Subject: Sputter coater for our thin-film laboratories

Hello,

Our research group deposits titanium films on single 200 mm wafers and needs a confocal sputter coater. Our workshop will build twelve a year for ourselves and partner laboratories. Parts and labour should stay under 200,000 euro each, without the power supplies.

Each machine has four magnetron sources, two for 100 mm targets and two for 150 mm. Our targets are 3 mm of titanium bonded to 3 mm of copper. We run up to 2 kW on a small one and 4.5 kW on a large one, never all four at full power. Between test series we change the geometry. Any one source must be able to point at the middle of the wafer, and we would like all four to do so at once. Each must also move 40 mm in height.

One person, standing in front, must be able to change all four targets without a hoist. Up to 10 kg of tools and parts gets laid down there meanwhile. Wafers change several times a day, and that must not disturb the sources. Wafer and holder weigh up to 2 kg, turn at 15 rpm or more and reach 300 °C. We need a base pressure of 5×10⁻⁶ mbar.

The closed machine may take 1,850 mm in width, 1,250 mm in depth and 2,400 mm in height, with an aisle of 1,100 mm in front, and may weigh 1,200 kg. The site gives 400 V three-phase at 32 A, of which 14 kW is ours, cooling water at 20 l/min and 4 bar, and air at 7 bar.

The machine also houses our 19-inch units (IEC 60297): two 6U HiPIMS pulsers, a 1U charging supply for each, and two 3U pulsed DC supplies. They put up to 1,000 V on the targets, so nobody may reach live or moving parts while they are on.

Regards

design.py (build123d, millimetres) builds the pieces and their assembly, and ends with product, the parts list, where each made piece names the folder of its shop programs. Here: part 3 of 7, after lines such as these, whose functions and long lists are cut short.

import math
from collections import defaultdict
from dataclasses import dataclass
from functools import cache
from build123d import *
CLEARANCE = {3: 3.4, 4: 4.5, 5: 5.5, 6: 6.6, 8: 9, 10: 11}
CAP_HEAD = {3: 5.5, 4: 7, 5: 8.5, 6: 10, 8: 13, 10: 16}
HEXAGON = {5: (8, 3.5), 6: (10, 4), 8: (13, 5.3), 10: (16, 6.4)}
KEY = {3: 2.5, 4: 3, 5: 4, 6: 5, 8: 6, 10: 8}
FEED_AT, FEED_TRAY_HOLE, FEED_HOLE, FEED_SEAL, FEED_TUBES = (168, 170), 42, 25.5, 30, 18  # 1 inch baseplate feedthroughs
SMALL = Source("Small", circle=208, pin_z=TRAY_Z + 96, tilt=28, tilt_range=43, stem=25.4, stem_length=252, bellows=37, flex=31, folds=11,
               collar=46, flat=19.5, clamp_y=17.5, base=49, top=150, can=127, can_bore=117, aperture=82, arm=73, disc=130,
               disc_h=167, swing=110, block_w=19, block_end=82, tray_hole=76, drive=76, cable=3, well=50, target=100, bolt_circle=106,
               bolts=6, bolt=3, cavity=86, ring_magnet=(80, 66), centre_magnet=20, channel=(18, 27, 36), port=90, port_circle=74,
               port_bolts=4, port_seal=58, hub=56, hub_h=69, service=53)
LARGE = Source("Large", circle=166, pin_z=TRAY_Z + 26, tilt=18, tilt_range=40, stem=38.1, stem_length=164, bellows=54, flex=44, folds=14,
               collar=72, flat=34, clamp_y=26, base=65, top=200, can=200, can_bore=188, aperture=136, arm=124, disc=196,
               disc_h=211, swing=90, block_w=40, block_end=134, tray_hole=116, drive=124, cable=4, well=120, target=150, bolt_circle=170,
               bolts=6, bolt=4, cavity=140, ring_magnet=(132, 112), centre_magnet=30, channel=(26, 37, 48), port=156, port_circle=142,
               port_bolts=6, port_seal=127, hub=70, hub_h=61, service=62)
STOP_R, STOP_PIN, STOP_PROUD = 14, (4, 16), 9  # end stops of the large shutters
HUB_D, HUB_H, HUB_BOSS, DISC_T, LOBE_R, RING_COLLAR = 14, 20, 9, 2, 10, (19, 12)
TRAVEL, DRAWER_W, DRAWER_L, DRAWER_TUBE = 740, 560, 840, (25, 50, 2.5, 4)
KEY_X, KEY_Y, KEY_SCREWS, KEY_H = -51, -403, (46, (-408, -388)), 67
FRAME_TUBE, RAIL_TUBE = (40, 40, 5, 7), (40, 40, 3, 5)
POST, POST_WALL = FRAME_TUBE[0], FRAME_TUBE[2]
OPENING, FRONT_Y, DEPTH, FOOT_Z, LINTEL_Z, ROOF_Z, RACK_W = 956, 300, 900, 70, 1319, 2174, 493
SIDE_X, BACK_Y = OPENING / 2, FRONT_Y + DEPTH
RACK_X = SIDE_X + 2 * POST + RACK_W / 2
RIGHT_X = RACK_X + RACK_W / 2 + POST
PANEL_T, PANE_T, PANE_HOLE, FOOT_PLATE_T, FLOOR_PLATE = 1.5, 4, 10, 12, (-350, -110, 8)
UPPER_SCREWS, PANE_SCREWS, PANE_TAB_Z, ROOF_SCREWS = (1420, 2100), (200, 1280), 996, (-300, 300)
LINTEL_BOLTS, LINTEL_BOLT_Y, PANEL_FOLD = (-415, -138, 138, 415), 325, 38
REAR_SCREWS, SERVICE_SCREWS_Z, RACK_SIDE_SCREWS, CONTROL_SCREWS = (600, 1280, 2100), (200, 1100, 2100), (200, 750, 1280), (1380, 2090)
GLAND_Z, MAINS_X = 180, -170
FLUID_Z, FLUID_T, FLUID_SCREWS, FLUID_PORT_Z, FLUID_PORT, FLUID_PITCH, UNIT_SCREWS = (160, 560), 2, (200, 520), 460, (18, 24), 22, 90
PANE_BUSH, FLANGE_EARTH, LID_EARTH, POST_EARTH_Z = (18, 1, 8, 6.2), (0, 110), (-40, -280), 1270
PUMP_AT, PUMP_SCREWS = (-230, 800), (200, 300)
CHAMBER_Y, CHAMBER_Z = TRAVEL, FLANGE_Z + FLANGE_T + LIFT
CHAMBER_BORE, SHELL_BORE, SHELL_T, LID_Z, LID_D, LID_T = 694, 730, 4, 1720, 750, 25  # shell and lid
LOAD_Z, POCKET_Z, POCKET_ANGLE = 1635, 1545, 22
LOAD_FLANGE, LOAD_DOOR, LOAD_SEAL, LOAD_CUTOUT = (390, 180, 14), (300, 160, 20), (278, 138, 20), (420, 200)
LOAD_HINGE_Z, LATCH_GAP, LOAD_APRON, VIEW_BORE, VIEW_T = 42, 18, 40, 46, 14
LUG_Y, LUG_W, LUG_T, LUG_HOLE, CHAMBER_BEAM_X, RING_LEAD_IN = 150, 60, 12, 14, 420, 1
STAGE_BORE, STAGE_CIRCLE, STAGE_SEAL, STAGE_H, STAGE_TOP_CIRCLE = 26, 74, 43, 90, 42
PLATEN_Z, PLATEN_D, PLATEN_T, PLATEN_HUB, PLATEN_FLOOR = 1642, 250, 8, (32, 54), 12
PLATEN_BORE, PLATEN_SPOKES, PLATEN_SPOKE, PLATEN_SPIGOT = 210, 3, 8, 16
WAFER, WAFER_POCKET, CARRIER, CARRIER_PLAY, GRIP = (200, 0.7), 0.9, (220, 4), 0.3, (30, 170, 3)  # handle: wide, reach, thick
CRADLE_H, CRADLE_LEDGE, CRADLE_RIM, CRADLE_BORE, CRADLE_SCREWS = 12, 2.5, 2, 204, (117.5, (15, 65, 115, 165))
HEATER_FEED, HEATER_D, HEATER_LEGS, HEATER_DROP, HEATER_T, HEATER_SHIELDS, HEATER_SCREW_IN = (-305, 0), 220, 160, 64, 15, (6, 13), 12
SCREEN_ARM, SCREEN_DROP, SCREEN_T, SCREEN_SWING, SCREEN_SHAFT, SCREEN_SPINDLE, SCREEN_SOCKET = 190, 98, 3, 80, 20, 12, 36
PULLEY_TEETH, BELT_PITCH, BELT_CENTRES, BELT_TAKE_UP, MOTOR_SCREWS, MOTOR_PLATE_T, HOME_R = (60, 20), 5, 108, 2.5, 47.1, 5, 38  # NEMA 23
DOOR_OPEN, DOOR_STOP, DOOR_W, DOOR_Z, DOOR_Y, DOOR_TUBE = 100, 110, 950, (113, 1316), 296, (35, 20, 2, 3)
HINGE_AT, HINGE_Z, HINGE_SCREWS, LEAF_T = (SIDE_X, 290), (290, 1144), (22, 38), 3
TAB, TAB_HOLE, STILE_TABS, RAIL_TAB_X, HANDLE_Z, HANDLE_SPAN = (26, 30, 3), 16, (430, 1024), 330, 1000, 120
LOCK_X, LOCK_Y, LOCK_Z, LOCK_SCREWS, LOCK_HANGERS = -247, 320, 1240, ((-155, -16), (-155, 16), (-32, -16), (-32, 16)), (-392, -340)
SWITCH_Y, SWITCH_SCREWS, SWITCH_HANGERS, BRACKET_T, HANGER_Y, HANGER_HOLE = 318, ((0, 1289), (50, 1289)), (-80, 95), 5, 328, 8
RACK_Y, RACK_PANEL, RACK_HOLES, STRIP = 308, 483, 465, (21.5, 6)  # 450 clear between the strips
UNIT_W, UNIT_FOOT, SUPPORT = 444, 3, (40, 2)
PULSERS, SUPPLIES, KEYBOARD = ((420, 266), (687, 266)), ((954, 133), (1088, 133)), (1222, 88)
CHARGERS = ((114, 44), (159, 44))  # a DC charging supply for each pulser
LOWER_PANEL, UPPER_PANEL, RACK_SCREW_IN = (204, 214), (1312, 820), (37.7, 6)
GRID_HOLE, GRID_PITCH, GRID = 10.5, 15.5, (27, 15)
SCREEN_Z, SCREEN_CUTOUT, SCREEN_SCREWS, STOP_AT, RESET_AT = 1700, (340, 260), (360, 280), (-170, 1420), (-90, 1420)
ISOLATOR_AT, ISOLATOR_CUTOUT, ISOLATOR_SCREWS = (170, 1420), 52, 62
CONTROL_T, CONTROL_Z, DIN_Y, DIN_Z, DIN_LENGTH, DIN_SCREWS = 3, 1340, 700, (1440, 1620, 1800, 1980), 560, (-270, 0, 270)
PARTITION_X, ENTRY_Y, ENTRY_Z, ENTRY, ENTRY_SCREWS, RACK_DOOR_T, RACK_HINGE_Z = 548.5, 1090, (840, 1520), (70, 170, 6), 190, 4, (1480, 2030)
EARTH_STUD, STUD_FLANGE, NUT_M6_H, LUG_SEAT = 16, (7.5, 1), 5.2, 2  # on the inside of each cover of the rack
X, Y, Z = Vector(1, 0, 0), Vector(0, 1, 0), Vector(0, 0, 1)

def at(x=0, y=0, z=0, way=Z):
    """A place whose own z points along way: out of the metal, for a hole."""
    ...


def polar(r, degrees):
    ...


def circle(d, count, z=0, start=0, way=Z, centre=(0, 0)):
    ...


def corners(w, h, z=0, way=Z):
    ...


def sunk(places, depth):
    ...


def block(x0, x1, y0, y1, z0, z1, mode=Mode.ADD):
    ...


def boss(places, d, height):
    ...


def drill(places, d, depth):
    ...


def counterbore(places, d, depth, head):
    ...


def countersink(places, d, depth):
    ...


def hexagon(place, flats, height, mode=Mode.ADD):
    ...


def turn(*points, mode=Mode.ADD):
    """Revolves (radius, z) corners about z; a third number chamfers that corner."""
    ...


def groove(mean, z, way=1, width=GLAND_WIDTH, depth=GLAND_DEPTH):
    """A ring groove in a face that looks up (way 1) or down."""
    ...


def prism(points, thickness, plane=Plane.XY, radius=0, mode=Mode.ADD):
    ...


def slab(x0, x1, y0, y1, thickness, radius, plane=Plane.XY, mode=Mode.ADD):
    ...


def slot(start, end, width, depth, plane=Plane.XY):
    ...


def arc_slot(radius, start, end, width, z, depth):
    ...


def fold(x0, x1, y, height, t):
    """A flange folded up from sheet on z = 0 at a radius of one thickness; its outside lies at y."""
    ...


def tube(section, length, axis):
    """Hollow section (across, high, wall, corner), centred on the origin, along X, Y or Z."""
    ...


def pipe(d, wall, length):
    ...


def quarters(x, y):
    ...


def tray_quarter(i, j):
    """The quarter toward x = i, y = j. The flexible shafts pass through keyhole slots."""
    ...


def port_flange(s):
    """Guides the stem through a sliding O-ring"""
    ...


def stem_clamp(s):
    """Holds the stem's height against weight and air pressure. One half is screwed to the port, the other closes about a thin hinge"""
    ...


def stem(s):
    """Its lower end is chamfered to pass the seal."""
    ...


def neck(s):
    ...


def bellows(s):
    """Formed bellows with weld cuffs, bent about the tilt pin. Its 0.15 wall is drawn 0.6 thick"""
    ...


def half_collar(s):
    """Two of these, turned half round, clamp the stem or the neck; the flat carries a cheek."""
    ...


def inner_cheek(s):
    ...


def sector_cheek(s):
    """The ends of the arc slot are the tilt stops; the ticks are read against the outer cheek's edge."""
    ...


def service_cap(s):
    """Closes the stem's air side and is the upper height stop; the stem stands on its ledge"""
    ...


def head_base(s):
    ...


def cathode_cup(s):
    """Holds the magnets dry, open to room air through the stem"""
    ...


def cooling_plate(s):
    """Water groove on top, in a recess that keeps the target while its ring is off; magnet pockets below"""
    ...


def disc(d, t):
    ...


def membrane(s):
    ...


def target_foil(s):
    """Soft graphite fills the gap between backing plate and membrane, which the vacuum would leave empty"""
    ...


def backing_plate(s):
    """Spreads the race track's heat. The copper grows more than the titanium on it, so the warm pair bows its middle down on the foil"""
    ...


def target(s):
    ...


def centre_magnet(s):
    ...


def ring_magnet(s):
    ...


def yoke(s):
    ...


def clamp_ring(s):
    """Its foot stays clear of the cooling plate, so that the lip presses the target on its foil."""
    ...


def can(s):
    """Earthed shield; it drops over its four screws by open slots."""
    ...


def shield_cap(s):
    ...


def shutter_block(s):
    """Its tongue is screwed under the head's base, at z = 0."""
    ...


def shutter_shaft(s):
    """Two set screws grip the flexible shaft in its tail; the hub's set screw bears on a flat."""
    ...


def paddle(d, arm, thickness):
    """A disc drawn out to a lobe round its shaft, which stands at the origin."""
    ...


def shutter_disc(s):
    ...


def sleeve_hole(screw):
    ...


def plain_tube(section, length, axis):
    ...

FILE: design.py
STAGE_SHAFT, STAGE_END, STAGE_FOOT, PLATEN_SCREW_Z = 20, PLATEN_Z + PLATEN_T + PLATEN_FLOOR - LID_Z - LID_T, 12, PLATEN_T + PLATEN_HUB[1] - 8
JACKET_PORT = (42, 40)  # reach and height of the water ports


def make_stage_feedthrough():
    """Magnetic-fluid seal with paired ball bearings and a water jacket."""
    with BuildPart() as piece:
        turn((STAGE_SHAFT / 2 + 0.03, 0), (45, 0), (45, STAGE_FOOT), (28, STAGE_FOOT), (28, STAGE_H), (STAGE_SHAFT / 2 + 0.03, STAGE_H))
        boss([at(k * JACKET_PORT[0], 0, JACKET_PORT[1], X * -k) for k in (1, -1)], 14, 18)
        drill([at(z=60)], 32, 30)
        groove(STAGE_SEAL, 0, -1)
        drill(circle(STAGE_CIRCLE, 4, STAGE_FOOT, 45), CLEARANCE[6], STAGE_FOOT)
        drill(circle(STAGE_TOP_CIRCLE, 4, STAGE_H, 45), 4, 10)
    return piece.part


def make_stage_spindle():
    r, top = STAGE_SHAFT / 2, STAGE_H + 36
    with BuildPart() as piece:
        turn((0, STAGE_END), (r - 0.02, STAGE_END, 0.5), (r - 0.02, -1), (r, -1), (r, 30.1), (15.9, 30.1), (15.9, 59.9), (r, 59.9), (r, STAGE_H + 8), (6, STAGE_H + 8), (6, top, 0.5), (0, top))
        flat = STAGE_END + PLATEN_SCREW_Z - PLATEN_T - PLATEN_FLOOR
        block(r - 1, r, -r, r, flat - 5, flat + 5, Mode.SUBTRACT)
    return piece.part


def cradle_screws(z):
    return [at(*polar(CRADLE_SCREWS[0], a), z) for a in CRADLE_SCREWS[1]]


def make_platen():
    """An open wheel: the heater shines between its spokes on nine tenths of the wafer's back."""
    with BuildPart() as piece:
        with BuildSketch():
            Circle(PLATEN_D / 2)
            Circle(PLATEN_BORE / 2, mode=Mode.SUBTRACT)
            Circle(PLATEN_HUB[0] / 2)
            with PolarLocations(0, PLATEN_SPOKES, 30):
                Rectangle((PLATEN_D + PLATEN_BORE) / 4, PLATEN_SPOKE, align=(Align.MIN, Align.CENTER))
        extrude(amount=PLATEN_T)
        fillet(piece.edges().filter_by(Axis.Z).filter_by(lambda edge: math.hypot(edge.center().X, edge.center().Y) < PLATEN_BORE / 2 + 1), PLATEN_SPOKE / 2)
        drill([at(z=PLATEN_T)], PLATEN_SPIGOT, PLATEN_T)
        countersink(cradle_screws(PLATEN_T), 5, PLATEN_T)
    return piece.part


def make_platen_hub():
    hub, top, spigot, floor = PLATEN_HUB[0] / 2 - 1, PLATEN_T + PLATEN_HUB[1], PLATEN_SPIGOT / 2 - 0.1, PLATEN_T + PLATEN_FLOOR
    with BuildPart() as piece:
        turn((0, 0), (spigot, 0, 0.5), (spigot, PLATEN_T), (hub, PLATEN_T), (hub, top, 0.5), (STAGE_SHAFT / 2, top, 0.5), (STAGE_SHAFT / 2, floor), (0, floor))
        drill([at(hub, 0, PLATEN_SCREW_Z, X)], 6, hub)
    return piece.part


def make_wafer():
    return disc(*WAFER)


def make_wafer_ring():
    """The carrier: the wafer is laid in it at the bench, face down."""
    r, (d, t) = WAFER[0] / 2, CARRIER
    with BuildPart() as piece:
        turn((r + 0.3, 0), (d / 2, 0), (d / 2, -t, 0.5), (r - 3, -t, 2.5), (r - 3, -WAFER_POCKET), (r + 0.3, -WAFER_POCKET))
    return piece.part


def make_carrier_handle():
    wide, reach, t = GRIP
    with BuildPart() as piece:
        slab(-wide / 2, wide / 2, -reach, -WAFER[0] / 2, t, 6)
        drill([at(z=t)], CARRIER[0], t)
        drill([at(0, 15 - reach, t)], 12, t)
    return piece.part


CRADLE_SEAT = CRADLE_LEDGE - CRADLE_H
CRADLE_MOUTH = ((PLATEN_D + CARRIER[0]) / 4, 185, 355, 20)  # radius, from and to, width
CRADLE_NOTCH = ((0, 5 - CARRIER[0] / 2), (0, -PLATEN_D / 2), GRIP[0] + 1)


def make_cradle():
    """Hangs under the platen, open toward the loading door. The carrier goes in level and drops behind the rim, its handle into the notch."""
    seat, rim = CARRIER[0] / 2 + CARRIER_PLAY, CRADLE_SEAT + CRADLE_RIM
    with BuildPart() as piece:
        turn((seat, 0), (PLATEN_D / 2, 0), (PLATEN_D / 2, -CRADLE_H, 0.5), (CRADLE_BORE / 2, -CRADLE_H, 1.5), (CRADLE_BORE / 2, CRADLE_SEAT), (seat, CRADLE_SEAT))
        arc_slot(*CRADLE_MOUTH, rim, -rim)
        slot(*CRADLE_NOTCH, CRADLE_RIM, Plane.XY.offset(CRADLE_SEAT))
        drill(cradle_screws(0), 5, CRADLE_H)
    return piece.part


def make_substrate_heater():
    """Two radiation shields lie over it."""
    with BuildPart() as piece:
        for low, t in ((0, HEATER_T), *((HEATER_T + z, 1) for z in HEATER_SHIELDS)):
            z = low - HEATER_DROP
            turn((24, z), (HEATER_D / 2, z), (HEATER_D / 2, z + t), (24, z + t))
        boss(circle(HEATER_LEGS, 2, 0, 90, -Z), 12, HEATER_DROP)
        counterbore(circle(HEATER_LEGS, 2, -HEATER_DROP, 90, -Z), 6, HEATER_DROP, HEATER_SCREW_IN)
    return piece.part


SCREEN_TOP, SCREEN_SCREW_Z, SCREEN_DRIVE_H = -1, -19, 150  # the first two under the lid

def make_screen_drive():
    """Vane actuator with shock absorbers, on a rotary feedthrough with two ball bearings."""
    with BuildPart() as piece:
        turn((0, 0), (45, 0), (45, STAGE_FOOT), (24, STAGE_FOOT), (24, 75), (32, 75), (32, SCREEN_DRIVE_H, 2), (0, SCREEN_DRIVE_H))
        boss([at(25, y, 110, X) for y in (-10, 10)], 10, 17)
        drill([at(way=-Z)], SCREEN_SPINDLE + 0.06, 60)
        drill([at(z=60, way=-Z)], 30, 10)
        groove(STAGE_SEAL, 0, -1)
        drill(circle(STAGE_CIRCLE, 4, STAGE_FOOT, 45), CLEARANCE[6], STAGE_FOOT)
    return piece.part


def make_screen_spindle():
    """The shaft's set screw stands 8 deep in its cross hole, as a pin."""
    r, end = SCREEN_SPINDLE / 2 - 0.02, SCREEN_TOP - SCREEN_SOCKET + 1 - LID_T
    with BuildPart() as piece:
        turn((0, end), (r, end, 0.5), (r, 60.1), (14.9, 60.1), (14.9, 69.9), (0, 69.9))
        drill([at(SCREEN_SPINDLE / 2, 0, SCREEN_SCREW_Z - LID_T, X)], 5.05, 8)
    return piece.part


def make_screen_shaft():
    """Carries the substrate shutter from its drive's spindle."""
    r, bore, pilot, floor = SCREEN_SHAFT / 2, SCREEN_SPINDLE / 2, HUB_BOSS / 2 - 0.1, SCREEN_TOP - SCREEN_SOCKET
    with BuildPart() as piece:
        turn((bore, SCREEN_TOP, 0.3), (r, SCREEN_TOP, 0.3), (r, -SCREEN_DROP), (pilot, -SCREEN_DROP), (pilot, -SCREEN_DROP - 6, 0.5), (0, -SCREEN_DROP - 6), (0, floor), (bore, floor))
        drill([at(r, 0, SCREEN_SCREW_Z, X)], 5, r)
    return piece.part


def make_substrate_shutter():
    return paddle(CARRIER[0], SCREEN_ARM, SCREEN_T)


def make_motor_plate():
    """The motor slides in slots to tension the belt."""
    with BuildPart() as piece:
        slab(-34, 34, -BELT_CENTRES - 36, 34, MOTOR_PLATE_T, 6)
        drill([at(z=MOTOR_PLATE_T)], STAGE_SHAFT + 4, MOTOR_PLATE_T)
        drill(circle(STAGE_TOP_CIRCLE, 4, MOTOR_PLATE_T, 45), CLEARANCE[4], MOTOR_PLATE_T)
        for x, y, width in ((0, 0, 38.5), *((*p, 5) for p in quarters(MOTOR_SCREWS / 2, MOTOR_SCREWS / 2))):
            slot(*((x, y - BELT_CENTRES + k * BELT_TAKE_UP) for k in (-1, 1)), width, MOTOR_PLATE_T)
        drill([at(0, -HOME_R, MOTOR_PLATE_T)], 8, MOTOR_PLATE_T)
    return piece.part


def make_stage_motor():
    with BuildPart() as piece:
        prism([p for k in range(4) for p in (polar(36.5, 90 * k + 39), polar(36.5, 90 * k + 51))], 56, Plane.XY.offset(-56))
        boss([at()], 38.1, 1.6)
        drill([at(z=1.6)], 8.06, 12)
        drill([at(z=-10)], 30, 36)
        drill(corners(MOTOR_SCREWS, MOTOR_SCREWS), 4, 10)
    return piece.part


def make_stage_motor_rotor():
    with BuildPart() as piece:
        turn((0, -45.9), (14.8, -45.9), (14.8, -10.1), (4, -10.1), (4, 36, 0.5), (0, 36))
    return piece.part


PULLEY_D = [teeth * BELT_PITCH / math.pi - 1.14 for teeth in PULLEY_TEETH]
BELT_W, BELT_T, PULLEY_HUB = 9, 2, 12


def pulley(d, bore):
    """HTD 5M, hub up; drawn smooth, to the tips of its teeth"""
    turn((bore / 2, 0), (d / 2, 0), (d / 2, BELT_W + 4), (bore / 2 + 7, BELT_W + 4), (bore / 2 + 7, BELT_W + 4 + PULLEY_HUB), (bore / 2, BELT_W + 4 + PULLEY_HUB))
    drill([at(bore / 2 + 7, 0, BELT_W + 4 + PULLEY_HUB / 2, X)], 4, bore / 2 + 7)


HOME_TARGET = at(0, -HOME_R, 0, -Z)


def make_stage_pulley():
    """A screw head under it is the home sensor's target."""
    with BuildPart() as piece:
        pulley(PULLEY_D[0], 12)
        drill([HOME_TARGET], 4, BELT_W + 4)
    return piece.part


def make_motor_pulley():
    """Its two flanges keep the belt on."""
    r = PULLEY_D[1] / 2
    with BuildPart() as piece:
        pulley(PULLEY_D[1], 8)
        for z in (0, BELT_W + 3):
            turn((r - 1, z), (r + 3, z), (r + 3, z + 1), (r - 1, z + 1))
    return piece.part


def make_stage_belt():
    lean = math.degrees(math.asin((PULLEY_D[0] - PULLEY_D[1]) / 2 / BELT_CENTRES))
    with BuildPart() as piece:
        for more, mode in ((BELT_T, Mode.ADD), (0, Mode.SUBTRACT)):
            big, small = (d / 2 + more for d in PULLEY_D)
            a, b = Vector(*polar(big, -lean)), Vector(*polar(small, -lean)) - Y * BELT_CENTRES
            with BuildSketch():
                with BuildLine():
                    ThreePointArc(a, (0, big), (-a.X, a.Y))
                    Line((-a.X, a.Y), (-b.X, b.Y))
                    ThreePointArc((-b.X, b.Y), (0, -BELT_CENTRES - small), b)
                    Line(b, a)
                make_face()
            extrude(amount=BELT_W, mode=mode)
    return piece.part


def make_home_sensor():
    with BuildPart() as piece:
        boss([at(z=-30)], 8, 37)
        hexagon(at(z=-4), 13, 4)
    return piece.part


def make_backing_pump():
    with BuildPart() as piece:
        slab(-115, 115, -170, 170, 10, 10)
        block(-70, 70, -130, 130, 10, 60)
        boss([at(0, -200, 150, Y)], 230, 170)
        boss([at(0, -30, 140, Y)], 170, 230)
        boss([at(0, -110, 260)], 28, 25)
        boss([at(0, -110, 280)], 40, 5)
        drill(corners(*PUMP_SCREWS, 10), CLEARANCE[8], 10)
    return piece.part


# ---------------------------------------------------------------- cabinet

POST_LENGTH, SIDE_LENGTH = ROOF_Z - FOOT_Z, DEPTH - 2 * POST
HINGE_HOLES = [z + k * HINGE_SCREWS[1] / 2 for z in HINGE_Z for k in (1, -1)]


RACK_WALL = SIDE_X + 2 * POST
RACK_HINGE_Y, RACK_LATCH = BACK_Y - POST, (FRONT_Y + 16, sum(RACK_HINGE_Z) / 2)
CONTROL_Y = (FRONT_Y + 26, BACK_Y - POST / 2)  # its screws


def post(*faces):
    """faces: the way each looks, the heights of its tapped holes, and their size and place across it unless they are M5 in the middle."""
    middle = FOOT_Z + POST_LENGTH / 2
    with BuildPart() as piece:
        tube(FRAME_TUBE, POST_LENGTH, "Z")
        for way, heights, *more in faces:
            d, across = more or (5, 0)
            x, y, _ = way * POST / 2 + (X if way.Y else Y) * across
            drill([at(x, y, z - middle, way) for z in heights], d, POST_WALL + 1)
    return piece.part


def screw_pairs(*heights):
    return [z + k * HINGE_SCREWS[1] / 2 for z in heights for k in (1, -1)]


def make_front_left_post():
    return post((-Y, UPPER_SCREWS), (-X, UPPER_SCREWS + PANE_SCREWS))


def make_hinge_post():
    return post((-Y, UPPER_SCREWS), (-Y, HINGE_HOLES, 6, HINGE_SCREWS[0] - POST / 2))


def make_rear_left_post():
    return post((Y, FLUID_SCREWS + REAR_SCREWS), (-X, UPPER_SCREWS + PANE_SCREWS))


def make_rear_right_post():
    return post((Y, FLUID_SCREWS + REAR_SCREWS))


def make_rack_front_post():
    return post((X, CONTROL_SCREWS, 5, CONTROL_Y[0] - FRONT_Y - POST / 2))


def make_rack_rear_post():
    return post((Y, SERVICE_SCREWS_Z), (X, CONTROL_SCREWS), (X, [POST_EARTH_Z], 6, 0))


def make_front_corner_post():
    return post((X, RACK_SIDE_SCREWS), (X, screw_pairs(RACK_LATCH[1]), 6, RACK_LATCH[0] - FRONT_Y - POST / 2))


def make_rear_corner_post():
    return post((X, RACK_SIDE_SCREWS), (Y, SERVICE_SCREWS_Z), (X, screw_pairs(*RACK_HINGE_Z), 6, HINGE_SCREWS[0] - POST / 2))


def make_cross_rail():
    return plain_tube(RAIL_TUBE, OPENING, "X")


def make_lintel():
    with BuildPart() as piece:
        tube(FRAME_TUBE, OPENING, "X")
        drill([at(x, HANGER_Y - FRONT_Y - POST / 2, -POST / 2, -Z) for x in LOCK_HANGERS + SWITCH_HANGERS], 5, POST_WALL + 1)
        drill([at(x, LINTEL_BOLT_Y - FRONT_Y - POST / 2, POST / 2) for x in LINTEL_BOLTS], CLEARANCE[6], POST)
    return piece.part


def make_rack_rail():
    return plain_tube(RAIL_TUBE, RACK_W, "X")


def make_side_rail():
    return plain_tube(RAIL_TUBE, SIDE_LENGTH, "Y")


def make_roof_rail():
    with BuildPart() as piece:
        tube(FRAME_TUBE, SIDE_LENGTH, "Y")
        drill([at(0, y, POST / 2) for y in ROOF_SCREWS], 5, POST_WALL + 1)
    return piece.part


MIDDLE_Y = FRONT_Y + DEPTH / 2


def make_chamber_beam():
    with BuildPart() as piece:
        tube(FRAME_TUBE, SIDE_LENGTH, "Y")
        drill([at(0, CHAMBER_Y - MIDDLE_Y + k * LUG_Y, POST / 2) for k in (1, -1)], sleeve_hole(10), POST)
    return piece.part


def make_foot_plate():
    with BuildPart() as piece:
        slab(-POST / 2, POST / 2, -POST / 2, POST / 2, FOOT_PLATE_T, FRAME_TUBE[3])
        drill([at(z=FOOT_PLATE_T)], 12, FOOT_PLATE_T)
    return piece.part


def make_levelling_foot():
    with BuildPart() as piece:
        turn((0, 0), (40, 0), (40, 8), (14, 22), (6, 22), (6, 100, 1), (0, 100))
        hexagon(at(z=FOOT_Z - FOOT_PLATE_T - 10), 18, 10)
    return piece.part


def panel(x0, x1, y0, y1, t, holes, d=CLEARANCE[5]):
    """A flat panel with screw holes."""
    slab(x0, x1, y0, y1, t, 3)
    drill([at(x, y, t) for x, y in holes], d, t)


def vents(x, y, columns, rows, t):
    with BuildSketch() as slots:
        with Locations((x, y)):
            with GridLocations(90, 20, columns, rows):
                SlotOverall(70, 8)
    extrude(slots.sketch, t, mode=Mode.SUBTRACT)


def panel_holes(half, heights):
    return [(k * (half - POST / 2), z) for k in (1, -1) for z in heights]


CABINET_HALF = SIDE_X + POST
ROOF_HOLES = [(x, MIDDLE_Y + y) for x in (-SIDE_X - POST / 2, SIDE_X + POST / 2, RIGHT_X - POST / 2) for y in ROOF_SCREWS]
PUMP_HOLES = [Pos(*PUMP_AT) * p for p in corners(*PUMP_SCREWS, FLOOR_PLATE[2])]


def make_floor_plate():
    with BuildPart() as piece:
        slab(*FLOOR_PLATE[:2], FRONT_Y + 24, BACK_Y - 12, FLOOR_PLATE[2], 3)
        drill(PUMP_HOLES, 8, FLOOR_PLATE[2])
    return piece.part


FRONT_FOLD = (8 - SIDE_X, SIDE_X - 8), -LINTEL_Z - POST, PANEL_FOLD


def front_web():
    """Seen from behind with its foot up: y runs down the cabinet, z into it."""
    w, h = LOAD_CUTOUT
    panel(-CABINET_HALF + 2, CABINET_HALF - 2, 2 - ROOF_Z, FRONT_FOLD[1] - 2 * PANEL_T, PANEL_T, panel_holes(CABINET_HALF, [-z for z in UPPER_SCREWS]))
    slab(-w / 2, w / 2, -LOAD_Z - h / 2, -LOAD_Z + h / 2 + LOAD_APRON, PANEL_T, 12, mode=Mode.SUBTRACT)


def make_upper_front_panel():
    """Its foot is folded in, and bolted through the lintel."""
    span, foot, deep = FRONT_FOLD
    with BuildPart() as piece:
        front_web()
        fold(*span, foot, deep, PANEL_T)
        drill([at(x, foot, LINTEL_BOLT_Y - FRONT_Y + PANEL_T, Y) for x in LINTEL_BOLTS], CLEARANCE[6], PANEL_T)
    return piece.part


def make_upper_side_panel():
    with BuildPart() as piece:
        panel(2 - DEPTH / 2, DEPTH / 2 - 2, LINTEL_Z + POST / 2, ROOF_Z - 2, PANEL_T, panel_holes(DEPTH / 2, UPPER_SCREWS))
        vents(0, ROOF_Z - 200, 5, 6, PANEL_T)
    return piece.part


PANE_TABS = [(k * (DEPTH / 2 - POST - TAB_HOLE), PANE_TAB_Z) for k in (1, -1)]
PANE_SPACER = (12, 2.5, 30)


def make_side_pane():
    with BuildPart() as piece:
        panel(2 - DEPTH / 2, DEPTH / 2 - 2, FOOT_Z + 10, LINTEL_Z + POST / 2 - 4, PANE_T, panel_holes(DEPTH / 2, PANE_SCREWS) + PANE_TABS, PANE_HOLE)
    return piece.part


def make_pane_spacer():
    return pipe(*PANE_SPACER)


def make_rear_panel():
    with BuildPart() as piece:
        panel(-CABINET_HALF + 2, CABINET_HALF - 2, FLUID_Z[1] + 2, ROOF_Z - 2, PANEL_T, panel_holes(CABINET_HALF, REAR_SCREWS))
    return piece.part


# Air, water and gas come in here, outside the rack; name, place across the panel as seen from behind, width, depth, ports that pass through the panel
FLUID_UNITS = (("Water valve", 120, 80, 90, 3), ("Water return", 20, 80, 70, 3), ("Air unit", -100, 120, 80, 3),
               ("Gas valve", -200, 46, 60, 2), ("Gas flow controller", -255, 38, 110, 1), ("Gas valve", -320, 46, 60, 2), ("Gas flow controller", -375, 38, 110, 1))
UNIT_H = UNIT_SCREWS + 30


def unit_ports(count, z=0):
    return [at((k - (count - 1) / 2) * FLUID_PITCH, 0, z, -Z) for k in range(count)]


def unit_screws(z=0):
    return [at(0, k * UNIT_SCREWS / 2, z, -Z) for k in (1, -1)]


def make_fluid_panel():
    with BuildPart() as piece:
        panel(-CABINET_HALF + 2, CABINET_HALF - 2, *FLUID_Z, FLUID_T, panel_holes(CABINET_HALF, FLUID_SCREWS))
        vents(-PUMP_AT[0], 290, 4, 6, FLUID_T)
        for _, x, _, _, ports in FLUID_UNITS:
            drill([Pos(x, FLUID_PORT_Z) * p for p in unit_ports(ports)], FLUID_PORT[0] + 1, FLUID_T)
            drill([Pos(x, FLUID_PORT_Z) * p for p in unit_screws()], CLEARANCE[5], FLUID_T)
    return piece.part


def fluid_unit(name):
    """Hangs outside the panel, its supply port below; its elbows and its cable's gland reach inside"""
    w, deep, ports = next(u[2:] for u in FLUID_UNITS if u[0] == name)
    with BuildPart() as piece:
        slab(-w / 2, w / 2, -UNIT_H / 2, UNIT_H / 2, 40, 4)
        slab(4 - w / 2, w / 2 - 4, -10, UNIT_H / 2 - 4, deep, 6)
        boss([at(0, -UNIT_H / 2, 20, -Y)], FLUID_PORT[0], 20)
        boss(unit_ports(ports), FLUID_PORT[0], FLUID_PORT[1] + FLUID_T)
        drill(unit_screws(), 5, 12)
    return piece.part


def make_water_valve():
    return fluid_unit("Water valve")


def make_water_return():
    return fluid_unit("Water return")


def make_air_unit():
    return fluid_unit("Air unit")


def make_gas_valve():
    return fluid_unit("Gas valve")


def make_gas_flow_controller():
    return fluid_unit("Gas flow controller")


def make_rack_side_panel():
    with BuildPart() as piece:
        panel(2 - DEPTH / 2, DEPTH / 2 - 2, FOOT_Z + 2, CONTROL_Z - 2, PANEL_T, panel_holes(DEPTH / 2, RACK_SIDE_SCREWS))
        vents(0, 320, 5, 6, PANEL_T)
    return piece.part


def make_rack_door():
    """In front of the switchgear; x = 0 at its hinges."""
    with BuildPart() as piece:
        panel(RACK_LATCH[0] + LATCH_GAP - RACK_HINGE_Y, -3, CONTROL_Z, ROOF_Z - 2, RACK_DOOR_T, [(-HINGE_SCREWS[0], z) for z in screw_pairs(*RACK_HINGE_Z)], CLEARANCE[6])
    return piece.part


def make_roof():
    with BuildPart() as piece:
        panel(-CABINET_HALF, RIGHT_X, FRONT_Y, BACK_Y, PANEL_T, ROOF_HOLES)
        vents(RACK_X, MIDDLE_Y, 4, 8, PANEL_T)
    return piece.part


CONTROL_HOLES = [(y, z) for y in CONTROL_Y for z in CONTROL_SCREWS]


def entry_screws(z=0):
    return [at(0, k * ENTRY_SCREWS / 2, z, -Z) for k in (1, -1)]


def entry_window(z, t):
    w, h, _ = ENTRY
    slab(ENTRY_Y - w / 2, ENTRY_Y + w / 2, z - h / 2, z + h / 2, t, 3, mode=Mode.SUBTRACT)
    drill([Pos(ENTRY_Y, z) * p for p in entry_screws()], CLEARANCE[4], t)


def make_control_panel():
    """With the partition under it, the wall between the rack and the process bay; x runs to the back."""
    with BuildPart() as piece:
        panel(RACK_Y + STRIP[1] + 2, BACK_Y - 4, CONTROL_Z, ROOF_Z - POST - 2, CONTROL_T, CONTROL_HOLES)
        drill([at(DIN_Y + x, z, CONTROL_T) for x in DIN_SCREWS for z in DIN_Z], 4, CONTROL_T)
        entry_window(ENTRY_Z[1], CONTROL_T)
    return piece.part


def make_partition():
    with BuildPart() as piece:
        slab(FRONT_Y + POST, BACK_Y - POST, FOOT_Z + 10, CONTROL_Z + 10, PANEL_T, 0)
        entry_window(ENTRY_Z[0], PANEL_T)
    return piece.part


def make_cable_entry():
    """The split rubber inserts that close it round the cables are left out"""
    w, h, t = ENTRY
    with BuildPart() as piece:
        slab(-w / 2 - 10, w / 2 + 10, -h / 2 - 20, h / 2 + 20, t, 5)
        slab(1 - w / 2, w / 2 - 1, 1 - h / 2, h / 2 - 1, t, 2, mode=Mode.SUBTRACT)
        drill(entry_screws(), 4, t)
    return piece.part


def make_service_panel():
    half = RACK_W / 2 + POST
    with BuildPart() as piece:
        panel(2 - half, half - 2, FOOT_Z + 2, ROOF_Z - 2, PANEL_T, panel_holes(half, SERVICE_SCREWS_Z))
        drill([at(MAINS_X, GLAND_Z, PANEL_T)], FEED_HOLE, PANEL_T)
        vents(0, 820, 5, 12, PANEL_T)
    return piece.part


def make_mains_gland():
    with BuildPart() as piece:
        turn((0, -13), (12.5, -13, 0.5), (12.5, 0), (14, 0), (14, 26, 3), (0, 26))
        hexagon(at(), 31, 6)
        drill([at(z=26)], 18, 39)
    return piece.part


def make_earth_lug():
    with BuildPart() as piece:
        slab(-6, 14, -6, 6, LUG_SEAT, 5)
        boss([at(10, 0, 3.5, X)], 7, 12)
        drill([at(z=LUG_SEAT)], 6.4, LUG_SEAT)
    return piece.part


def make_earth_stud():
    """Welded on the bare sheet, and masked when the cover is coated."""
    d, t = STUD_FLANGE
    with BuildPart() as piece:
        turn((0, 0), (d / 2, 0), (d / 2, t), (3, t), (3, EARTH_STUD, 0.6), (0, EARTH_STUD))
    return piece.part


def make_din_rail():
    """TS 35 x 7.5 (EN 60715)."""
    half = [(13.5, 0), (13.5, 6.5), (17.5, 6.5), (17.5, 7.5), (12.5, 7.5), (12.5, 1)]
    with BuildPart() as piece:
        prism(half + [(-y, z) for y, z in reversed(half)], DIN_LENGTH, Plane.YZ.offset(-DIN_LENGTH / 2))
        drill([at(x, 0, 1) for x in DIN_SCREWS], CLEARANCE[4], 1)
    return piece.part


def module(w, h, deep):
    """A unit that clips on the rail, with a row of terminals along its top and bottom"""
    with BuildPart() as piece:
        block(-w / 2, w / 2, -h / 2, h / 2, 3, deep * 0.7)
        block(-w / 2, w / 2, 14 - h / 2, h / 2 - 14, 3, deep)
        block(-w / 2, w / 2, -17.5, 17.5, 6.5, 7.5, Mode.SUBTRACT)
        block(-w / 2, w / 2, -15, 15, 3, 7.5, Mode.SUBTRACT)
    return piece.part


# name, rail, place along it, width, height, depth
MODULES = (("Main breaker", 0, -208, 144, 90, 75), ("Source breakers", 0, -26, 216, 90, 75), ("Branch breakers", 0, 147, 126, 90, 75), ("Earth terminals", 0, 245, 64, 90, 50),
           ("Contactor", 1, -225, 55, 100, 110), ("Contactor", 1, -165, 55, 100, 110), ("Contactor", 1, -105, 55, 100, 110), ("Lift inverter", 1, 60, 75, 145, 135), ("Power supply", 1, 160, 65, 125, 125),
           ("PLC", 2, -130, 250, 100, 80), ("Safety relay", 2, 50, 67.5, 100, 115), ("Stepper driver", 2, 120, 35, 118, 80), ("Heater supply", 2, 200, 85, 125, 130),
           ("Cabinet valve island", 3, 60, 110, 90, 70), ("Safety relay", 3, 170, 67.5, 100, 115))


def named_module(name):
    return module(*next(m[3:] for m in MODULES if m[0] == name))


# ---------------------------------------------------------------- door and interlocks

STILE, DOOR_T = DOOR_TUBE[:2]
STILE_X, STILE_LENGTH, DOOR_MID = (DOOR_W - STILE) / 2, DOOR_Z[1] - DOOR_Z[0], sum(DOOR_Z) / 2
GLAZING = (DOOR_W / 2 - STILE, DOOR_Z[0] + STILE, DOOR_Z[1] - STILE)
PANE_HOLES = [(k * (GLAZING[0] - TAB_HOLE), z) for k in (1, -1) for z in STILE_TABS] + [(k * RAIL_TAB_X, z) for k in (1, -1) for z in (GLAZING[1] + TAB_HOLE, GLAZING[2] - TAB_HOLE)]
DOOR_KEY_SCREWS, KEY_BLOCK, KEY_BLOCK_Y = 48, (30, 10), DOOR_Y + DOOR_T - 1


def door_stile(x, heights):
    with BuildPart() as piece:
        tube(DOOR_TUBE, STILE_LENGTH, "Z")
        drill([at(x, DOOR_T / 2, z - DOOR_MID, Y) for z in heights], sleeve_hole(6), DOOR_T)
    return piece.part


def make_hinge_stile():
    return door_stile(HINGE_AT[0] - HINGE_SCREWS[0] - STILE_X, HINGE_HOLES)


def make_handle_stile():
    return door_stile(0, [HANDLE_Z + k * HANDLE_SPAN / 2 for k in (1, -1)])


DOOR_RAIL = (DOOR_T, STILE, *DOOR_TUBE[2:])


def make_door_rail():
    return plain_tube(DOOR_RAIL, 2 * GLAZING[0], "X")


def make_door_tab():
    long, wide, t = TAB
    with BuildPart() as piece:
        prism(((0, -wide / 2), (long - 5, -wide / 2), (long, 5 - wide / 2), (long, wide / 2 - 5), (long - 5, wide / 2), (0, wide / 2)), t)
        drill([at(TAB_HOLE, 0, t)], CLEARANCE[6], t)
    return piece.part


def make_door_pane():
    half, low, high = GLAZING
    with BuildPart() as piece:
        panel(3 - half, half - 3, low + 3, high - 3, PANE_T, PANE_HOLES, PANE_HOLE)
    return piece.part


def make_pane_bush():
    """Takes the screw's load, and leaves the pane free to grow with heat."""
    rim, t, d, bore = PANE_BUSH
    with BuildPart() as piece:
        turn((bore / 2, -PANE_T), (d / 2, -PANE_T, 0.3), (d / 2, 0), (rim / 2, 0), (rim / 2, t), (bore / 2, t))
    return piece.part


def leaf_screws(x, y):
    return [at(x, y, k * HINGE_SCREWS[1] / 2, -Y) for k in (1, -1)]


POST_LEAF, DOOR_LEAF = FRONT_Y - HINGE_AT[1] - LEAF_T - 1, DOOR_Y - HINGE_AT[1] - LEAF_T - 1


def make_hinge_fixed_leaf():
    with BuildPart() as piece:
        block(6, 34, POST_LEAF, POST_LEAF + LEAF_T + 1, -28, 28)
        for k in (1, -1):
            boss([at(z=k * 14.1, way=Z * k)], 10, 13.9)
            prism(((2, -2), (9, POST_LEAF), (6, POST_LEAF + 2), (0, 3)), 13.9, Plane.XY.offset(14.1 if k > 0 else -28))
        boss([at(z=-15)], 5, 30)
        boss([at(z=28)], 10, 6)
        slab(-14, 0, 0, DOOR_Y - HINGE_AT[1], 5, 0, Plane.XY.offset(29).rotated((0, 0, DOOR_STOP)))  # the stile stops against this nose
        countersink(leaf_screws(HINGE_SCREWS[0], POST_LEAF), 6, 5)
    return piece.part


def make_hinge_door_leaf():
    with BuildPart() as piece:
        block(-36, -6, DOOR_LEAF, DOOR_LEAF + LEAF_T + 1, -28, 28)
        block(-7, 0, DOOR_LEAF, 5, -14, 14)
        boss([at(z=-14)], 10, 28)
        drill([at(z=14)], 5.06, 28)
        countersink(leaf_screws(-HINGE_SCREWS[0], DOOR_LEAF), 6, 5)
    return piece.part


HANDLE_HOLES = [at(0, 0, k * HANDLE_SPAN / 2, Y) for k in (1, -1)]


def make_door_handle():
    with BuildPart() as piece:
        boss([at(0, 0, k * HANDLE_SPAN / 2, -Y) for k in (1, -1)], 14, 35)
        boss([at(0, -35, -HANDLE_SPAN / 2 - 20)], 16, HANDLE_SPAN + 40)
        drill(HANDLE_HOLES, 6, 14)
    return piece.part


DOOR_KEY_HOLES = [at(0, 3, k * DOOR_KEY_SCREWS / 2, Y) for k in (1, -1)]


def make_key_block():
    """Hangs under the door's top rail, behind the pane."""
    wide, t = KEY_BLOCK
    with BuildPart() as piece:
        block(-wide / 2, wide / 2, -t, 0, -DOOR_KEY_SCREWS / 2 - 8, GLAZING[2] - LOCK_Z)
        drill(sunk(DOOR_KEY_HOLES, 3), 4, t)
    return piece.part


def make_door_key():
    with BuildPart() as piece:
        block(-8, 8, 0, 3, -DOOR_KEY_SCREWS / 2 - 6, DOOR_KEY_SCREWS / 2 + 6)
        block(-7, 7, 3, 27, -2, 2)
        drill(DOOR_KEY_HOLES, CLEARANCE[4], 3)
    return piece.part


LOCK_DEEP, SWITCH_DEEP = 40, 27
LOCK_HOLES = [at(x, 0, z, -Y) for x, z in LOCK_SCREWS]


def screw_head(place):
    """The sunk screw of a switch's cover."""
    drill([place], 7, 2)
    boss(sunk([place], 2), 5.5, 1.6)
    hexagon(place, 2.5, -1.6, Mode.SUBTRACT)


def make_door_lock():
    """Solenoid guard lock; the origin is the mouth of its key slot."""
    with BuildPart() as piece:
        slab(-163, -20, -22, 22, LOCK_DEEP, 3, Plane.XZ.offset(-LOCK_DEEP))
        boss([at(-163, 20, -3, -X)], 22, 18)
        hexagon(at(-163, 20, -3, -X), 24, 7)
        block(-37, -27, -2, 0, -10, 10)
        boss([at(-44, 0, 1, -Y)], 6, 1.5)  # emergency release
        drill(LOCK_HOLES, CLEARANCE[5], LOCK_DEEP)
    return piece.part


def make_door_lock_cover():
    with BuildPart() as piece:
        prism(((-148, -21), (-94, -21), (-88, -10), (-88, 10), (-94, 21), (-148, 21), (-148, 10), (-158, 6), (-158, -6), (-148, -10)), 3, Plane.XZ)
        slab(-141, -108, -13, 13, 0.5, 2, Plane.XZ.offset(2.5), Mode.SUBTRACT)
        screw_head(at(-99, -3, 0, -Y))
    return piece.part


def make_door_lock_head():
    with BuildPart() as piece:
        slab(-20, 18, -17, 17, LOCK_DEEP - 4, 3, Plane.XZ.offset(4 - LOCK_DEEP))
        block(-9, 9, 0, 26, -9, 9, Mode.SUBTRACT)
    return piece.part


def make_flange_switch():
    """Tongue switch; x and z as in the cabinet."""
    with BuildPart() as piece:
        prism(((KEY_X - 9, 1299), (KEY_X - 9, 1266), (KEY_X - 6, 1254), (KEY_X + 20, 1254), (KEY_X + 23, 1268), (-12, 1268), (-8, 1262), (62, 1262), (62, 1299)), SWITCH_DEEP, Plane.XZ.offset(-SWITCH_DEEP), 1.5)
        block(KEY_X - 5.6, KEY_X + 6, KEY_Y + TRAVEL - SWITCH_Y - 3.5, KEY_Y + TRAVEL - SWITCH_Y + 3.5, 1254, 1282, Mode.SUBTRACT)
        slab(8, 40, 1272, 1282, 0.5, 1, Plane.XZ.offset(-0.5), Mode.SUBTRACT)
        boss([at(62, 13, 1282, X)], 17, 16)
        hexagon(at(62, 13, 1282, X), 19, 6)
        block(KEY_X + 24, KEY_X + 24.8, 0, 0.8, 1254, 1299, Mode.SUBTRACT)  # seams of the head and the cover
        block(-10, 62, 0, 0.8, 1266, 1266.8, Mode.SUBTRACT)
        screw_head(at(55, 0, 1273, -Y))
        counterbore([at(x, 0, z, -Y) for x, z in SWITCH_SCREWS], 4, SWITCH_DEEP, 5)
    return piece.part


# Hangers under the lintel: outline of the web, flange from and to along x, its height, its holes, the web's tapped holes and their size
WEB_TOP, HANGER_EDGE = LINTEL_Z - 2 * BRACKET_T, DOOR_Y + DOOR_T + 2
LOCK_BRACKET = (((-416, 1215), (-222, 1215), (-222, 1266), (-322, 1266), (-322, WEB_TOP), (-416, WEB_TOP)), (-406, -322), LOCK_Y + LOCK_DEEP + BRACKET_T - HANGER_EDGE,
                LOCK_HANGERS, [(LOCK_X + x, LOCK_Z + z) for x, z in LOCK_SCREWS], 5)
SWITCH_BRACKET = (((-95, 1279), (110, 1279), (110, WEB_TOP), (-95, WEB_TOP)), (-95, 110), SWITCH_Y + SWITCH_DEEP + BRACKET_T - HANGER_EDGE, SWITCH_HANGERS, SWITCH_SCREWS, 4)


def hanger(web, span, height, hangers, holes, thread):
    """Its wide holes let the switch be set to its key."""
    with BuildPart() as piece:
        prism(web, BRACKET_T)
        fold(*span, LINTEL_Z, height, BRACKET_T)
        drill([at(x, LINTEL_Z, height + HANGER_EDGE - HANGER_Y, Y) for x in hangers], HANGER_HOLE, BRACKET_T)
        drill([at(x, z, BRACKET_T) for x, z in holes], thread, BRACKET_T)
    return piece.part


def make_lock_bracket():
    return hanger(*LOCK_BRACKET)


def make_switch_bracket():
    return hanger(*SWITCH_BRACKET)


# ---------------------------------------------------------------- rack

RACK_EAR, EAR_RECESS, UNIT_DEEP, HANDLE_X = 6, 3.5, 480, 228
STRIP_HOLE_X = (RACK_W - RACK_HOLES) / 2


def rack_heights(bottom, high):
    inset = RACK_SCREW_IN[high <= KEYBOARD[1]]
    return bottom + inset, bottom + high - inset


def rack_holes(high):
    return [at(k * RACK_HOLES / 2, -RACK_EAR, z, -Y) for k in (1, -1) for z in rack_heights(0, high)]


def make_rack_strip():
    wide, t = STRIP
    with BuildPart() as piece:
        slab(0, wide, FOOT_Z + POST + 2, ROOF_Z - POST - 2, t, 0)
        drill([at(STRIP_HOLE_X, z, t) for unit in (*CHARGERS, LOWER_PANEL, *PULSERS, *SUPPLIES, KEYBOARD, UPPER_PANEL) for z in rack_heights(*unit)], 6, t)
    return piece.part


SUPPORT_Y = (RACK_Y + STRIP[1] + 2, BACK_Y - 6)


def make_support_angle():
    """The units slide in on these, from post to post"""
    (leg, t), half = SUPPORT, (SUPPORT_Y[1] - SUPPORT_Y[0]) / 2
    with BuildPart() as piece:
        prism(((0, 0), (leg, 0), (leg, t), (t, t), (t, leg), (0, leg)), 2 * half, Plane.XZ.offset(-half))
    return piece.part


def rack_case(high):
    block(-RACK_PANEL / 2, RACK_PANEL / 2, -RACK_EAR, 0, 0, high)
    block(-UNIT_W / 2, UNIT_W / 2, 0, UNIT_DEEP, UNIT_FOOT, high - UNIT_FOOT)
    drill(rack_holes(high), 7, RACK_EAR)
    drill(rack_holes(high), 12.5, EAR_RECESS)


def make_charging_supply():
    """Charges a pulser's capacitor bank; its fans draw air through the front"""
    high = CHARGERS[0][1]
    with BuildPart() as piece:
        rack_case(high)
        with BuildSketch(Plane.XZ.offset(RACK_EAR - 2)):
            with Locations((-147, high / 2), (147, high / 2)):
                with GridLocations(8, 1, 17, 1):
                    Rectangle(4, 32)
        extrude(amount=2, mode=Mode.SUBTRACT)
    return piece.part


def make_pulser():
    with BuildPart() as piece:
        rack_case(PULSERS[0][1])
    return piece.part


def make_pulser_front():
    """Bowed and perforated, with a plain field at the top right. It clips on over the rack screws; the clips are left out"""
    half, high, (columns, rows) = RACK_PANEL / 2, PULSERS[0][1], GRID
    with BuildPart() as piece:
        with BuildSketch(Plane.XY.offset(1)):
            with BuildLine():
                ThreePointArc((-half, -RACK_EAR - 2), (0, -RACK_EAR - 24), (half, -RACK_EAR - 2))
                Polyline((half, -RACK_EAR - 2), (half, -RACK_EAR), (half - 4, -RACK_EAR))
                ThreePointArc((half - 4, -RACK_EAR), (0, -RACK_EAR - 22), (4 - half, -RACK_EAR))
                Polyline((4 - half, -RACK_EAR), (-half, -RACK_EAR), (-half, -RACK_EAR - 2))
            make_face()
        extrude(amount=high - 2)
        with BuildSketch(Plane.XZ):
            with Locations(*(((i - (columns - 1) / 2) * GRID_PITCH, high / 2 + (j - (rows - 1) / 2) * GRID_PITCH) for i in range(columns) for j in range(rows) if i < 15 or j < rows - 4)):
                Rectangle(GRID_HOLE, GRID_HOLE)
        extrude(amount=40, mode=Mode.SUBTRACT)
    return piece.part


def make_pulser_handle():
    with BuildPart() as piece:
        with BuildLine() as bow:
            ThreePointArc((0, 0, -118), (0, -32, 0), (0, 0, 118))
        with BuildSketch(Plane(bow.line @ 0, x_dir=X, z_dir=bow.line % 0)):
            Circle(6.5)
        sweep()
        block(-10, 10, 0, 20, -140, 140, Mode.SUBTRACT)
    return piece.part


def make_pulsed_dc_supply():
    face = Plane.XZ.offset(RACK_EAR - 2)
    with BuildPart() as piece:
        rack_case(SUPPLIES[0][1])
        slab(-200, -120, 60, 78, 2, 2, face, Mode.SUBTRACT)
        with BuildSketch(face):
            with Locations((-147, 25), (0, 25), (147, 25)):
                with GridLocations(8, 1, 17, 1):
                    Rectangle(4, 32)
        extrude(amount=2, mode=Mode.SUBTRACT)
        boss([at(x, -RACK_EAR, z, -Y) for x in range(-70, 51, 24) for z in (68, 88)], 7, 1.5)
    return piece.part


def make_keyboard_drawer():
    with BuildPart() as piece:
        rack_case(KEYBOARD[1])
        block(-200, 200, -RACK_EAR - 14, -RACK_EAR, 14, 30)
        block(-215, 215, -RACK_EAR, 20, 40, 78, Mode.SUBTRACT)
    return piece.part


def rack_panel(bottom, high):
    panel(-RACK_PANEL / 2, RACK_PANEL / 2, bottom, bottom + high, 2, [(k * RACK_HOLES / 2, z) for k in (1, -1) for z in rack_heights(bottom, high)], CLEARANCE[6])


def make_lower_rack_panel():
    with BuildPart() as piece:
        rack_panel(*LOWER_PANEL)
    return piece.part


SCREEN_HOLES, ISOLATOR_HOLES = corners(*SCREEN_SCREWS, 0, -Z), corners(ISOLATOR_SCREWS, ISOLATOR_SCREWS, 0, -Z)


def make_operator_panel():
    w, h = SCREEN_CUTOUT
    with BuildPart() as piece:
        rack_panel(*UPPER_PANEL)
        slab(-w / 2, w / 2, SCREEN_Z - h / 2, SCREEN_Z + h / 2, 2, 3, mode=Mode.SUBTRACT)
        drill([Pos(0, SCREEN_Z) * p for p in SCREEN_HOLES], CLEARANCE[4], 2)
        drill([at(*p, 2) for p in (STOP_AT, RESET_AT)], 22.5, 2)
        (x, z), half = ISOLATOR_AT, ISOLATOR_CUTOUT / 2
        slab(x - half, x + half, z - half, z + half, 2, 3, mode=Mode.SUBTRACT)
        drill([Pos(x, z) * p for p in ISOLATOR_HOLES], CLEARANCE[4], 2)
    return piece.part


def make_touch_screen():
    w, h = SCREEN_CUTOUT
    with BuildPart() as piece:
        slab(-w / 2 - 20, w / 2 + 20, -h / 2 - 20, h / 2 + 20, 10, 6)
        slab(-w / 2 + 15, w / 2 - 15, -h / 2 + 15, h / 2 - 15, 1, 1, Plane.XY.offset(9), Mode.SUBTRACT)
        slab(-w / 2 + 2, w / 2 - 2, -h / 2 + 2, h / 2 - 2, 50, 4, Plane.XY.offset(-50))
        drill(SCREEN_HOLES, 4, 8)
    return piece.part


def make_main_isolator():
    half = ISOLATOR_CUTOUT / 2 - 1
    with BuildPart() as piece:
        slab(-38, 38, -38, 38, 10, 5)
        slab(-half, half, -half, half, 70, 4, Plane.XY.offset(-70))
        boss([at(z=10)], 56, 8)
        slab(-6, 6, -27, 27, 16, 3, Plane.XY.offset(18))
        drill(ISOLATOR_HOLES, 4, 8)
    return piece.part

def make_stop_button():
    with BuildPart() as piece:
        turn((0, -45), (10, -45), (10, -14), (11, -14), (11, 0), (15, 0), (15, 8), (9, 8), (9, 18), (20, 18), (20, 28, 4), (0, 30))
    return piece.part


def make_reset_button():
    with BuildPart() as piece:
        turn((0, -45), (10, -45), (10, -14), (11, -14), (11, 0), (15, 0), (15, 9, 1), (11, 9), (11, 8), (0, 8))
    return piece.part


def make_stop_button_nut():
    return pipe(30, 4, 6)


# ---------------------------------------------------------------- standard parts


def shank(d, length, top=0):
    lead = min(0.12 * d, 0.6)
    return (0, -length), (d / 2, -length, lead), (d / 2, top)


@cache
def cap_screw(d, length):
    with BuildPart() as piece:
        turn(*shank(d, length), (CAP_HEAD[d] / 2, 0), (CAP_HEAD[d] / 2, d, d / 12), (0, d))
        hexagon(at(z=d), KEY[d], -0.55 * d, Mode.SUBTRACT)
    return piece.part


@cache
def hex_bolt(d, length):
    flats, high = HEXAGON[d]
    with BuildPart() as piece:
        hexagon(at(), flats, high)
        turn((0, 0), (0.6 * flats, 0), (0.6 * flats, high - 0.1 * flats), (0.48 * flats, high), (0, high), mode=Mode.INTERSECT)
        turn(*shank(d, length), (0, 0))
    return piece.part


@cache
def button_screw(d, length):
    with BuildPart() as piece:
        turn(*shank(d, length), (0.95 * d, 0), (0.95 * d, 0.08 * d), (0.75 * d, 0.35 * d), (0.4 * d, 0.55 * d), (0, 0.55 * d))
        hexagon(at(z=0.55 * d), KEY[d] - 1, -0.35 * d, Mode.SUBTRACT)
    return piece.part


@cache
def countersunk_screw(d, length):
    with BuildPart() as piece:
        turn(*shank(d, length, -0.62 * d), (1.12 * d, 0), (0, 0))
        hexagon(at(), KEY[d] - 1, -0.4 * d, Mode.SUBTRACT)
    return piece.part


@cache
def set_screw(d, length):
    with BuildPart() as piece:
        turn(*shank(d, length), (0, 0))
        hexagon(at(), d / 2, -0.39 * length, Mode.SUBTRACT)
    return piece.part


@cache
def nut(d, high):
    with BuildPart() as piece:
        hexagon(at(), HEXAGON[d][0], high)
        drill([at(z=high)], d, high)
    return piece.part


def make_rack_screw():
    return button_screw(6, 10)


def make_nut_m10():
    return nut(10, 8.4)


def make_nut_m6():
    return nut(6, NUT_M6_H)


def make_nyloc_nut_m8():
    with BuildPart() as piece:
        hexagon(at(), HEXAGON[8][0], 6.8)
        turn((0, 6.8), (6.1, 6.8), (5.2, 9.2), (0, 9.2))
        drill([at(z=9.2)], 8, 9.2)
    return piece.part


def make_stop_pin():
    d, length = STOP_PIN
    with BuildPart() as piece:
        turn((0, 0), (d / 2, 0, 0.4), (d / 2, length, 0.4), (0, length))
    return piece.part


def make_wide_washer_m4():
    return pipe(12, 3.85, 1.6)


def make_spring_washer_m4():
    """Conical; drawn pressed flat."""
    return pipe(9, 2.35, 1)


def make_dome_nut_m6():
    with BuildPart() as piece:
        hexagon(at(), 10, 4.8)
        boss([at()], 9.5, 7.25)
        with Locations((0, 0, 7.25)):
            Sphere(4.75, arc_size1=0, align=None)
        drill([at(way=-Z)], 6, 8)
    return piece.part


def make_washer_m4():
    return pipe(9, 2.35, 0.8)


def make_wide_washer_m5():
    return pipe(15, 4.85, 2)


def make_washer_m10():
    return pipe(20, 4.75, 2)


def make_washer_m5():
    return pipe(10, 2.35, 1)


def make_washer_m6():
    return pipe(12, 2.8, 1.6)


def make_washer_m8():
    return pipe(16, 3.8, 1.6)


@cache
def o_ring(bore, cord):
    with BuildPart() as piece:
        Torus((bore + cord) / 2, cord / 2)
    return piece.part


# ---------------------------------------------------------------- pieces that come in several sizes


def make_rear_right_tray():
    return tray_quarter(1, 1)


def make_rear_left_tray():
    return tray_quarter(-1, 1)


def make_front_left_tray():
    return tray_quarter(-1, -1)


def make_front_right_tray():
    return tray_quarter(1, -1)


def make_large_port_flange():
    return port_flange(LARGE)


def make_large_stem_clamp():
    return stem_clamp(LARGE)


def make_large_stem():
    return stem(LARGE)


def make_large_bellows():
    return bellows(LARGE)


def make_large_neck():
    return neck(LARGE)


def make_large_head_base():
    return head_base(LARGE)


def make_large_half_collar():
    return half_collar(LARGE)


def make_large_sector_cheek():
    return sector_cheek(LARGE)


def make_large_inner_cheek():
    return inner_cheek(LARGE)


def make_large_cathode_cup():
    return cathode_cup(LARGE)


def make_large_cooling_plate():
    return cooling_plate(LARGE)


def make_large_membrane():
    return membrane(LARGE)


def make_large_ring_magnet():
    return ring_magnet(LARGE)


def make_large_centre_magnet():
    return centre_magnet(LARGE)


def make_large_yoke():
    return yoke(LARGE)


def make_large_target_foil():
    return target_foil(LARGE)


def make_large_backing_plate():
    return backing_plate(LARGE)


def make_large_target():
    return target(LARGE)


def make_large_clamp_ring():
    return clamp_ring(LARGE)


def make_large_can():
    return can(LARGE)


def make_large_shield_cap():
    return shield_cap(LARGE)


def make_large_shutter_block():
    return shutter_block(LARGE)


def make_large_shutter_shaft():
    return shutter_shaft(LARGE)


def make_large_shutter_disc():
    return shutter_disc(LARGE)


def make_large_service_cap():
    return service_cap(LARGE)


def make_small_port_flange():
    return port_flange(SMALL)


def make_small_stem_clamp():
    return stem_clamp(SMALL)


def make_small_stem():
    return stem(SMALL)


def make_small_bellows():
    return bellows(SMALL)


def make_small_neck():
    return neck(SMALL)


def make_small_head_base():
    return head_base(SMALL)


def make_small_half_collar():
    return half_collar(SMALL)


def make_small_sector_cheek():
    return sector_cheek(SMALL)


def make_small_inner_cheek():
    return inner_cheek(SMALL)


def make_small_cathode_cup():
    return cathode_cup(SMALL)


def make_small_cooling_plate():
    return cooling_plate(SMALL)


def make_small_membrane():
    return membrane(SMALL)


def make_small_ring_magnet():
    return ring_magnet(SMALL)


def make_small_centre_magnet():
    return centre_magnet(SMALL)


def make_small_yoke():
    return yoke(SMALL)


def make_small_target_foil():
    return target_foil(SMALL)


def make_small_backing_plate():
    return backing_plate(SMALL)


def make_small_target():
    return target(SMALL)


def make_small_clamp_ring():
    return clamp_ring(SMALL)


def make_small_can():
    return can(SMALL)


def make_small_shield_cap():
    return shield_cap(SMALL)


def make_small_shutter_block():
    return shutter_block(SMALL)


def make_small_shutter_shaft():
    return shutter_shaft(SMALL)


def make_small_shutter_disc():
    return shutter_disc(SMALL)


def make_small_service_cap():
    return service_cap(SMALL)


def make_main_breaker():
    return named_module("Main breaker")


def make_source_breakers():
    return named_module("Source breakers")


def make_branch_breakers():
    return named_module("Branch breakers")


def make_earth_terminals():
    return named_module("Earth terminals")


def make_contactor():
    return named_module("Contactor")


def make_lift_inverter():
    return named_module("Lift inverter")


def make_power_supply():
    return named_module("Power supply")


def make_plc():
    return named_module("PLC")


def make_safety_relay():
    return named_module("Safety relay")


def make_stepper_driver():
    return named_module("Stepper driver")


def make_heater_supply():
    return named_module("Heater supply")


def make_cabinet_valve_island():
    return named_module("Cabinet valve island")


# ---------------------------------------------------------------- where each copy sits, what carries it and how it goes in

PLACES, BODIES, BONDS = defaultdict(list), defaultdict(list), {}
ORDER, JOINS, JOINTS, STOPS, COUPLES, DRIVES, CABLES = [], [], [], [], [], [], []
WASHER_T = {("Washer", 4): 0.8, ("Washer", 5): 1, ("Washer", 6): 1.6, ("Washer", 8): 1.6, ("Washer", 10): 2, ("Wide washer", 4): 1.6, ("Wide washer", 5): 2, ("Spring washer", 4): 1}


def numbers(vector):
    return [round(v, 4) + 0.0 for v in vector]
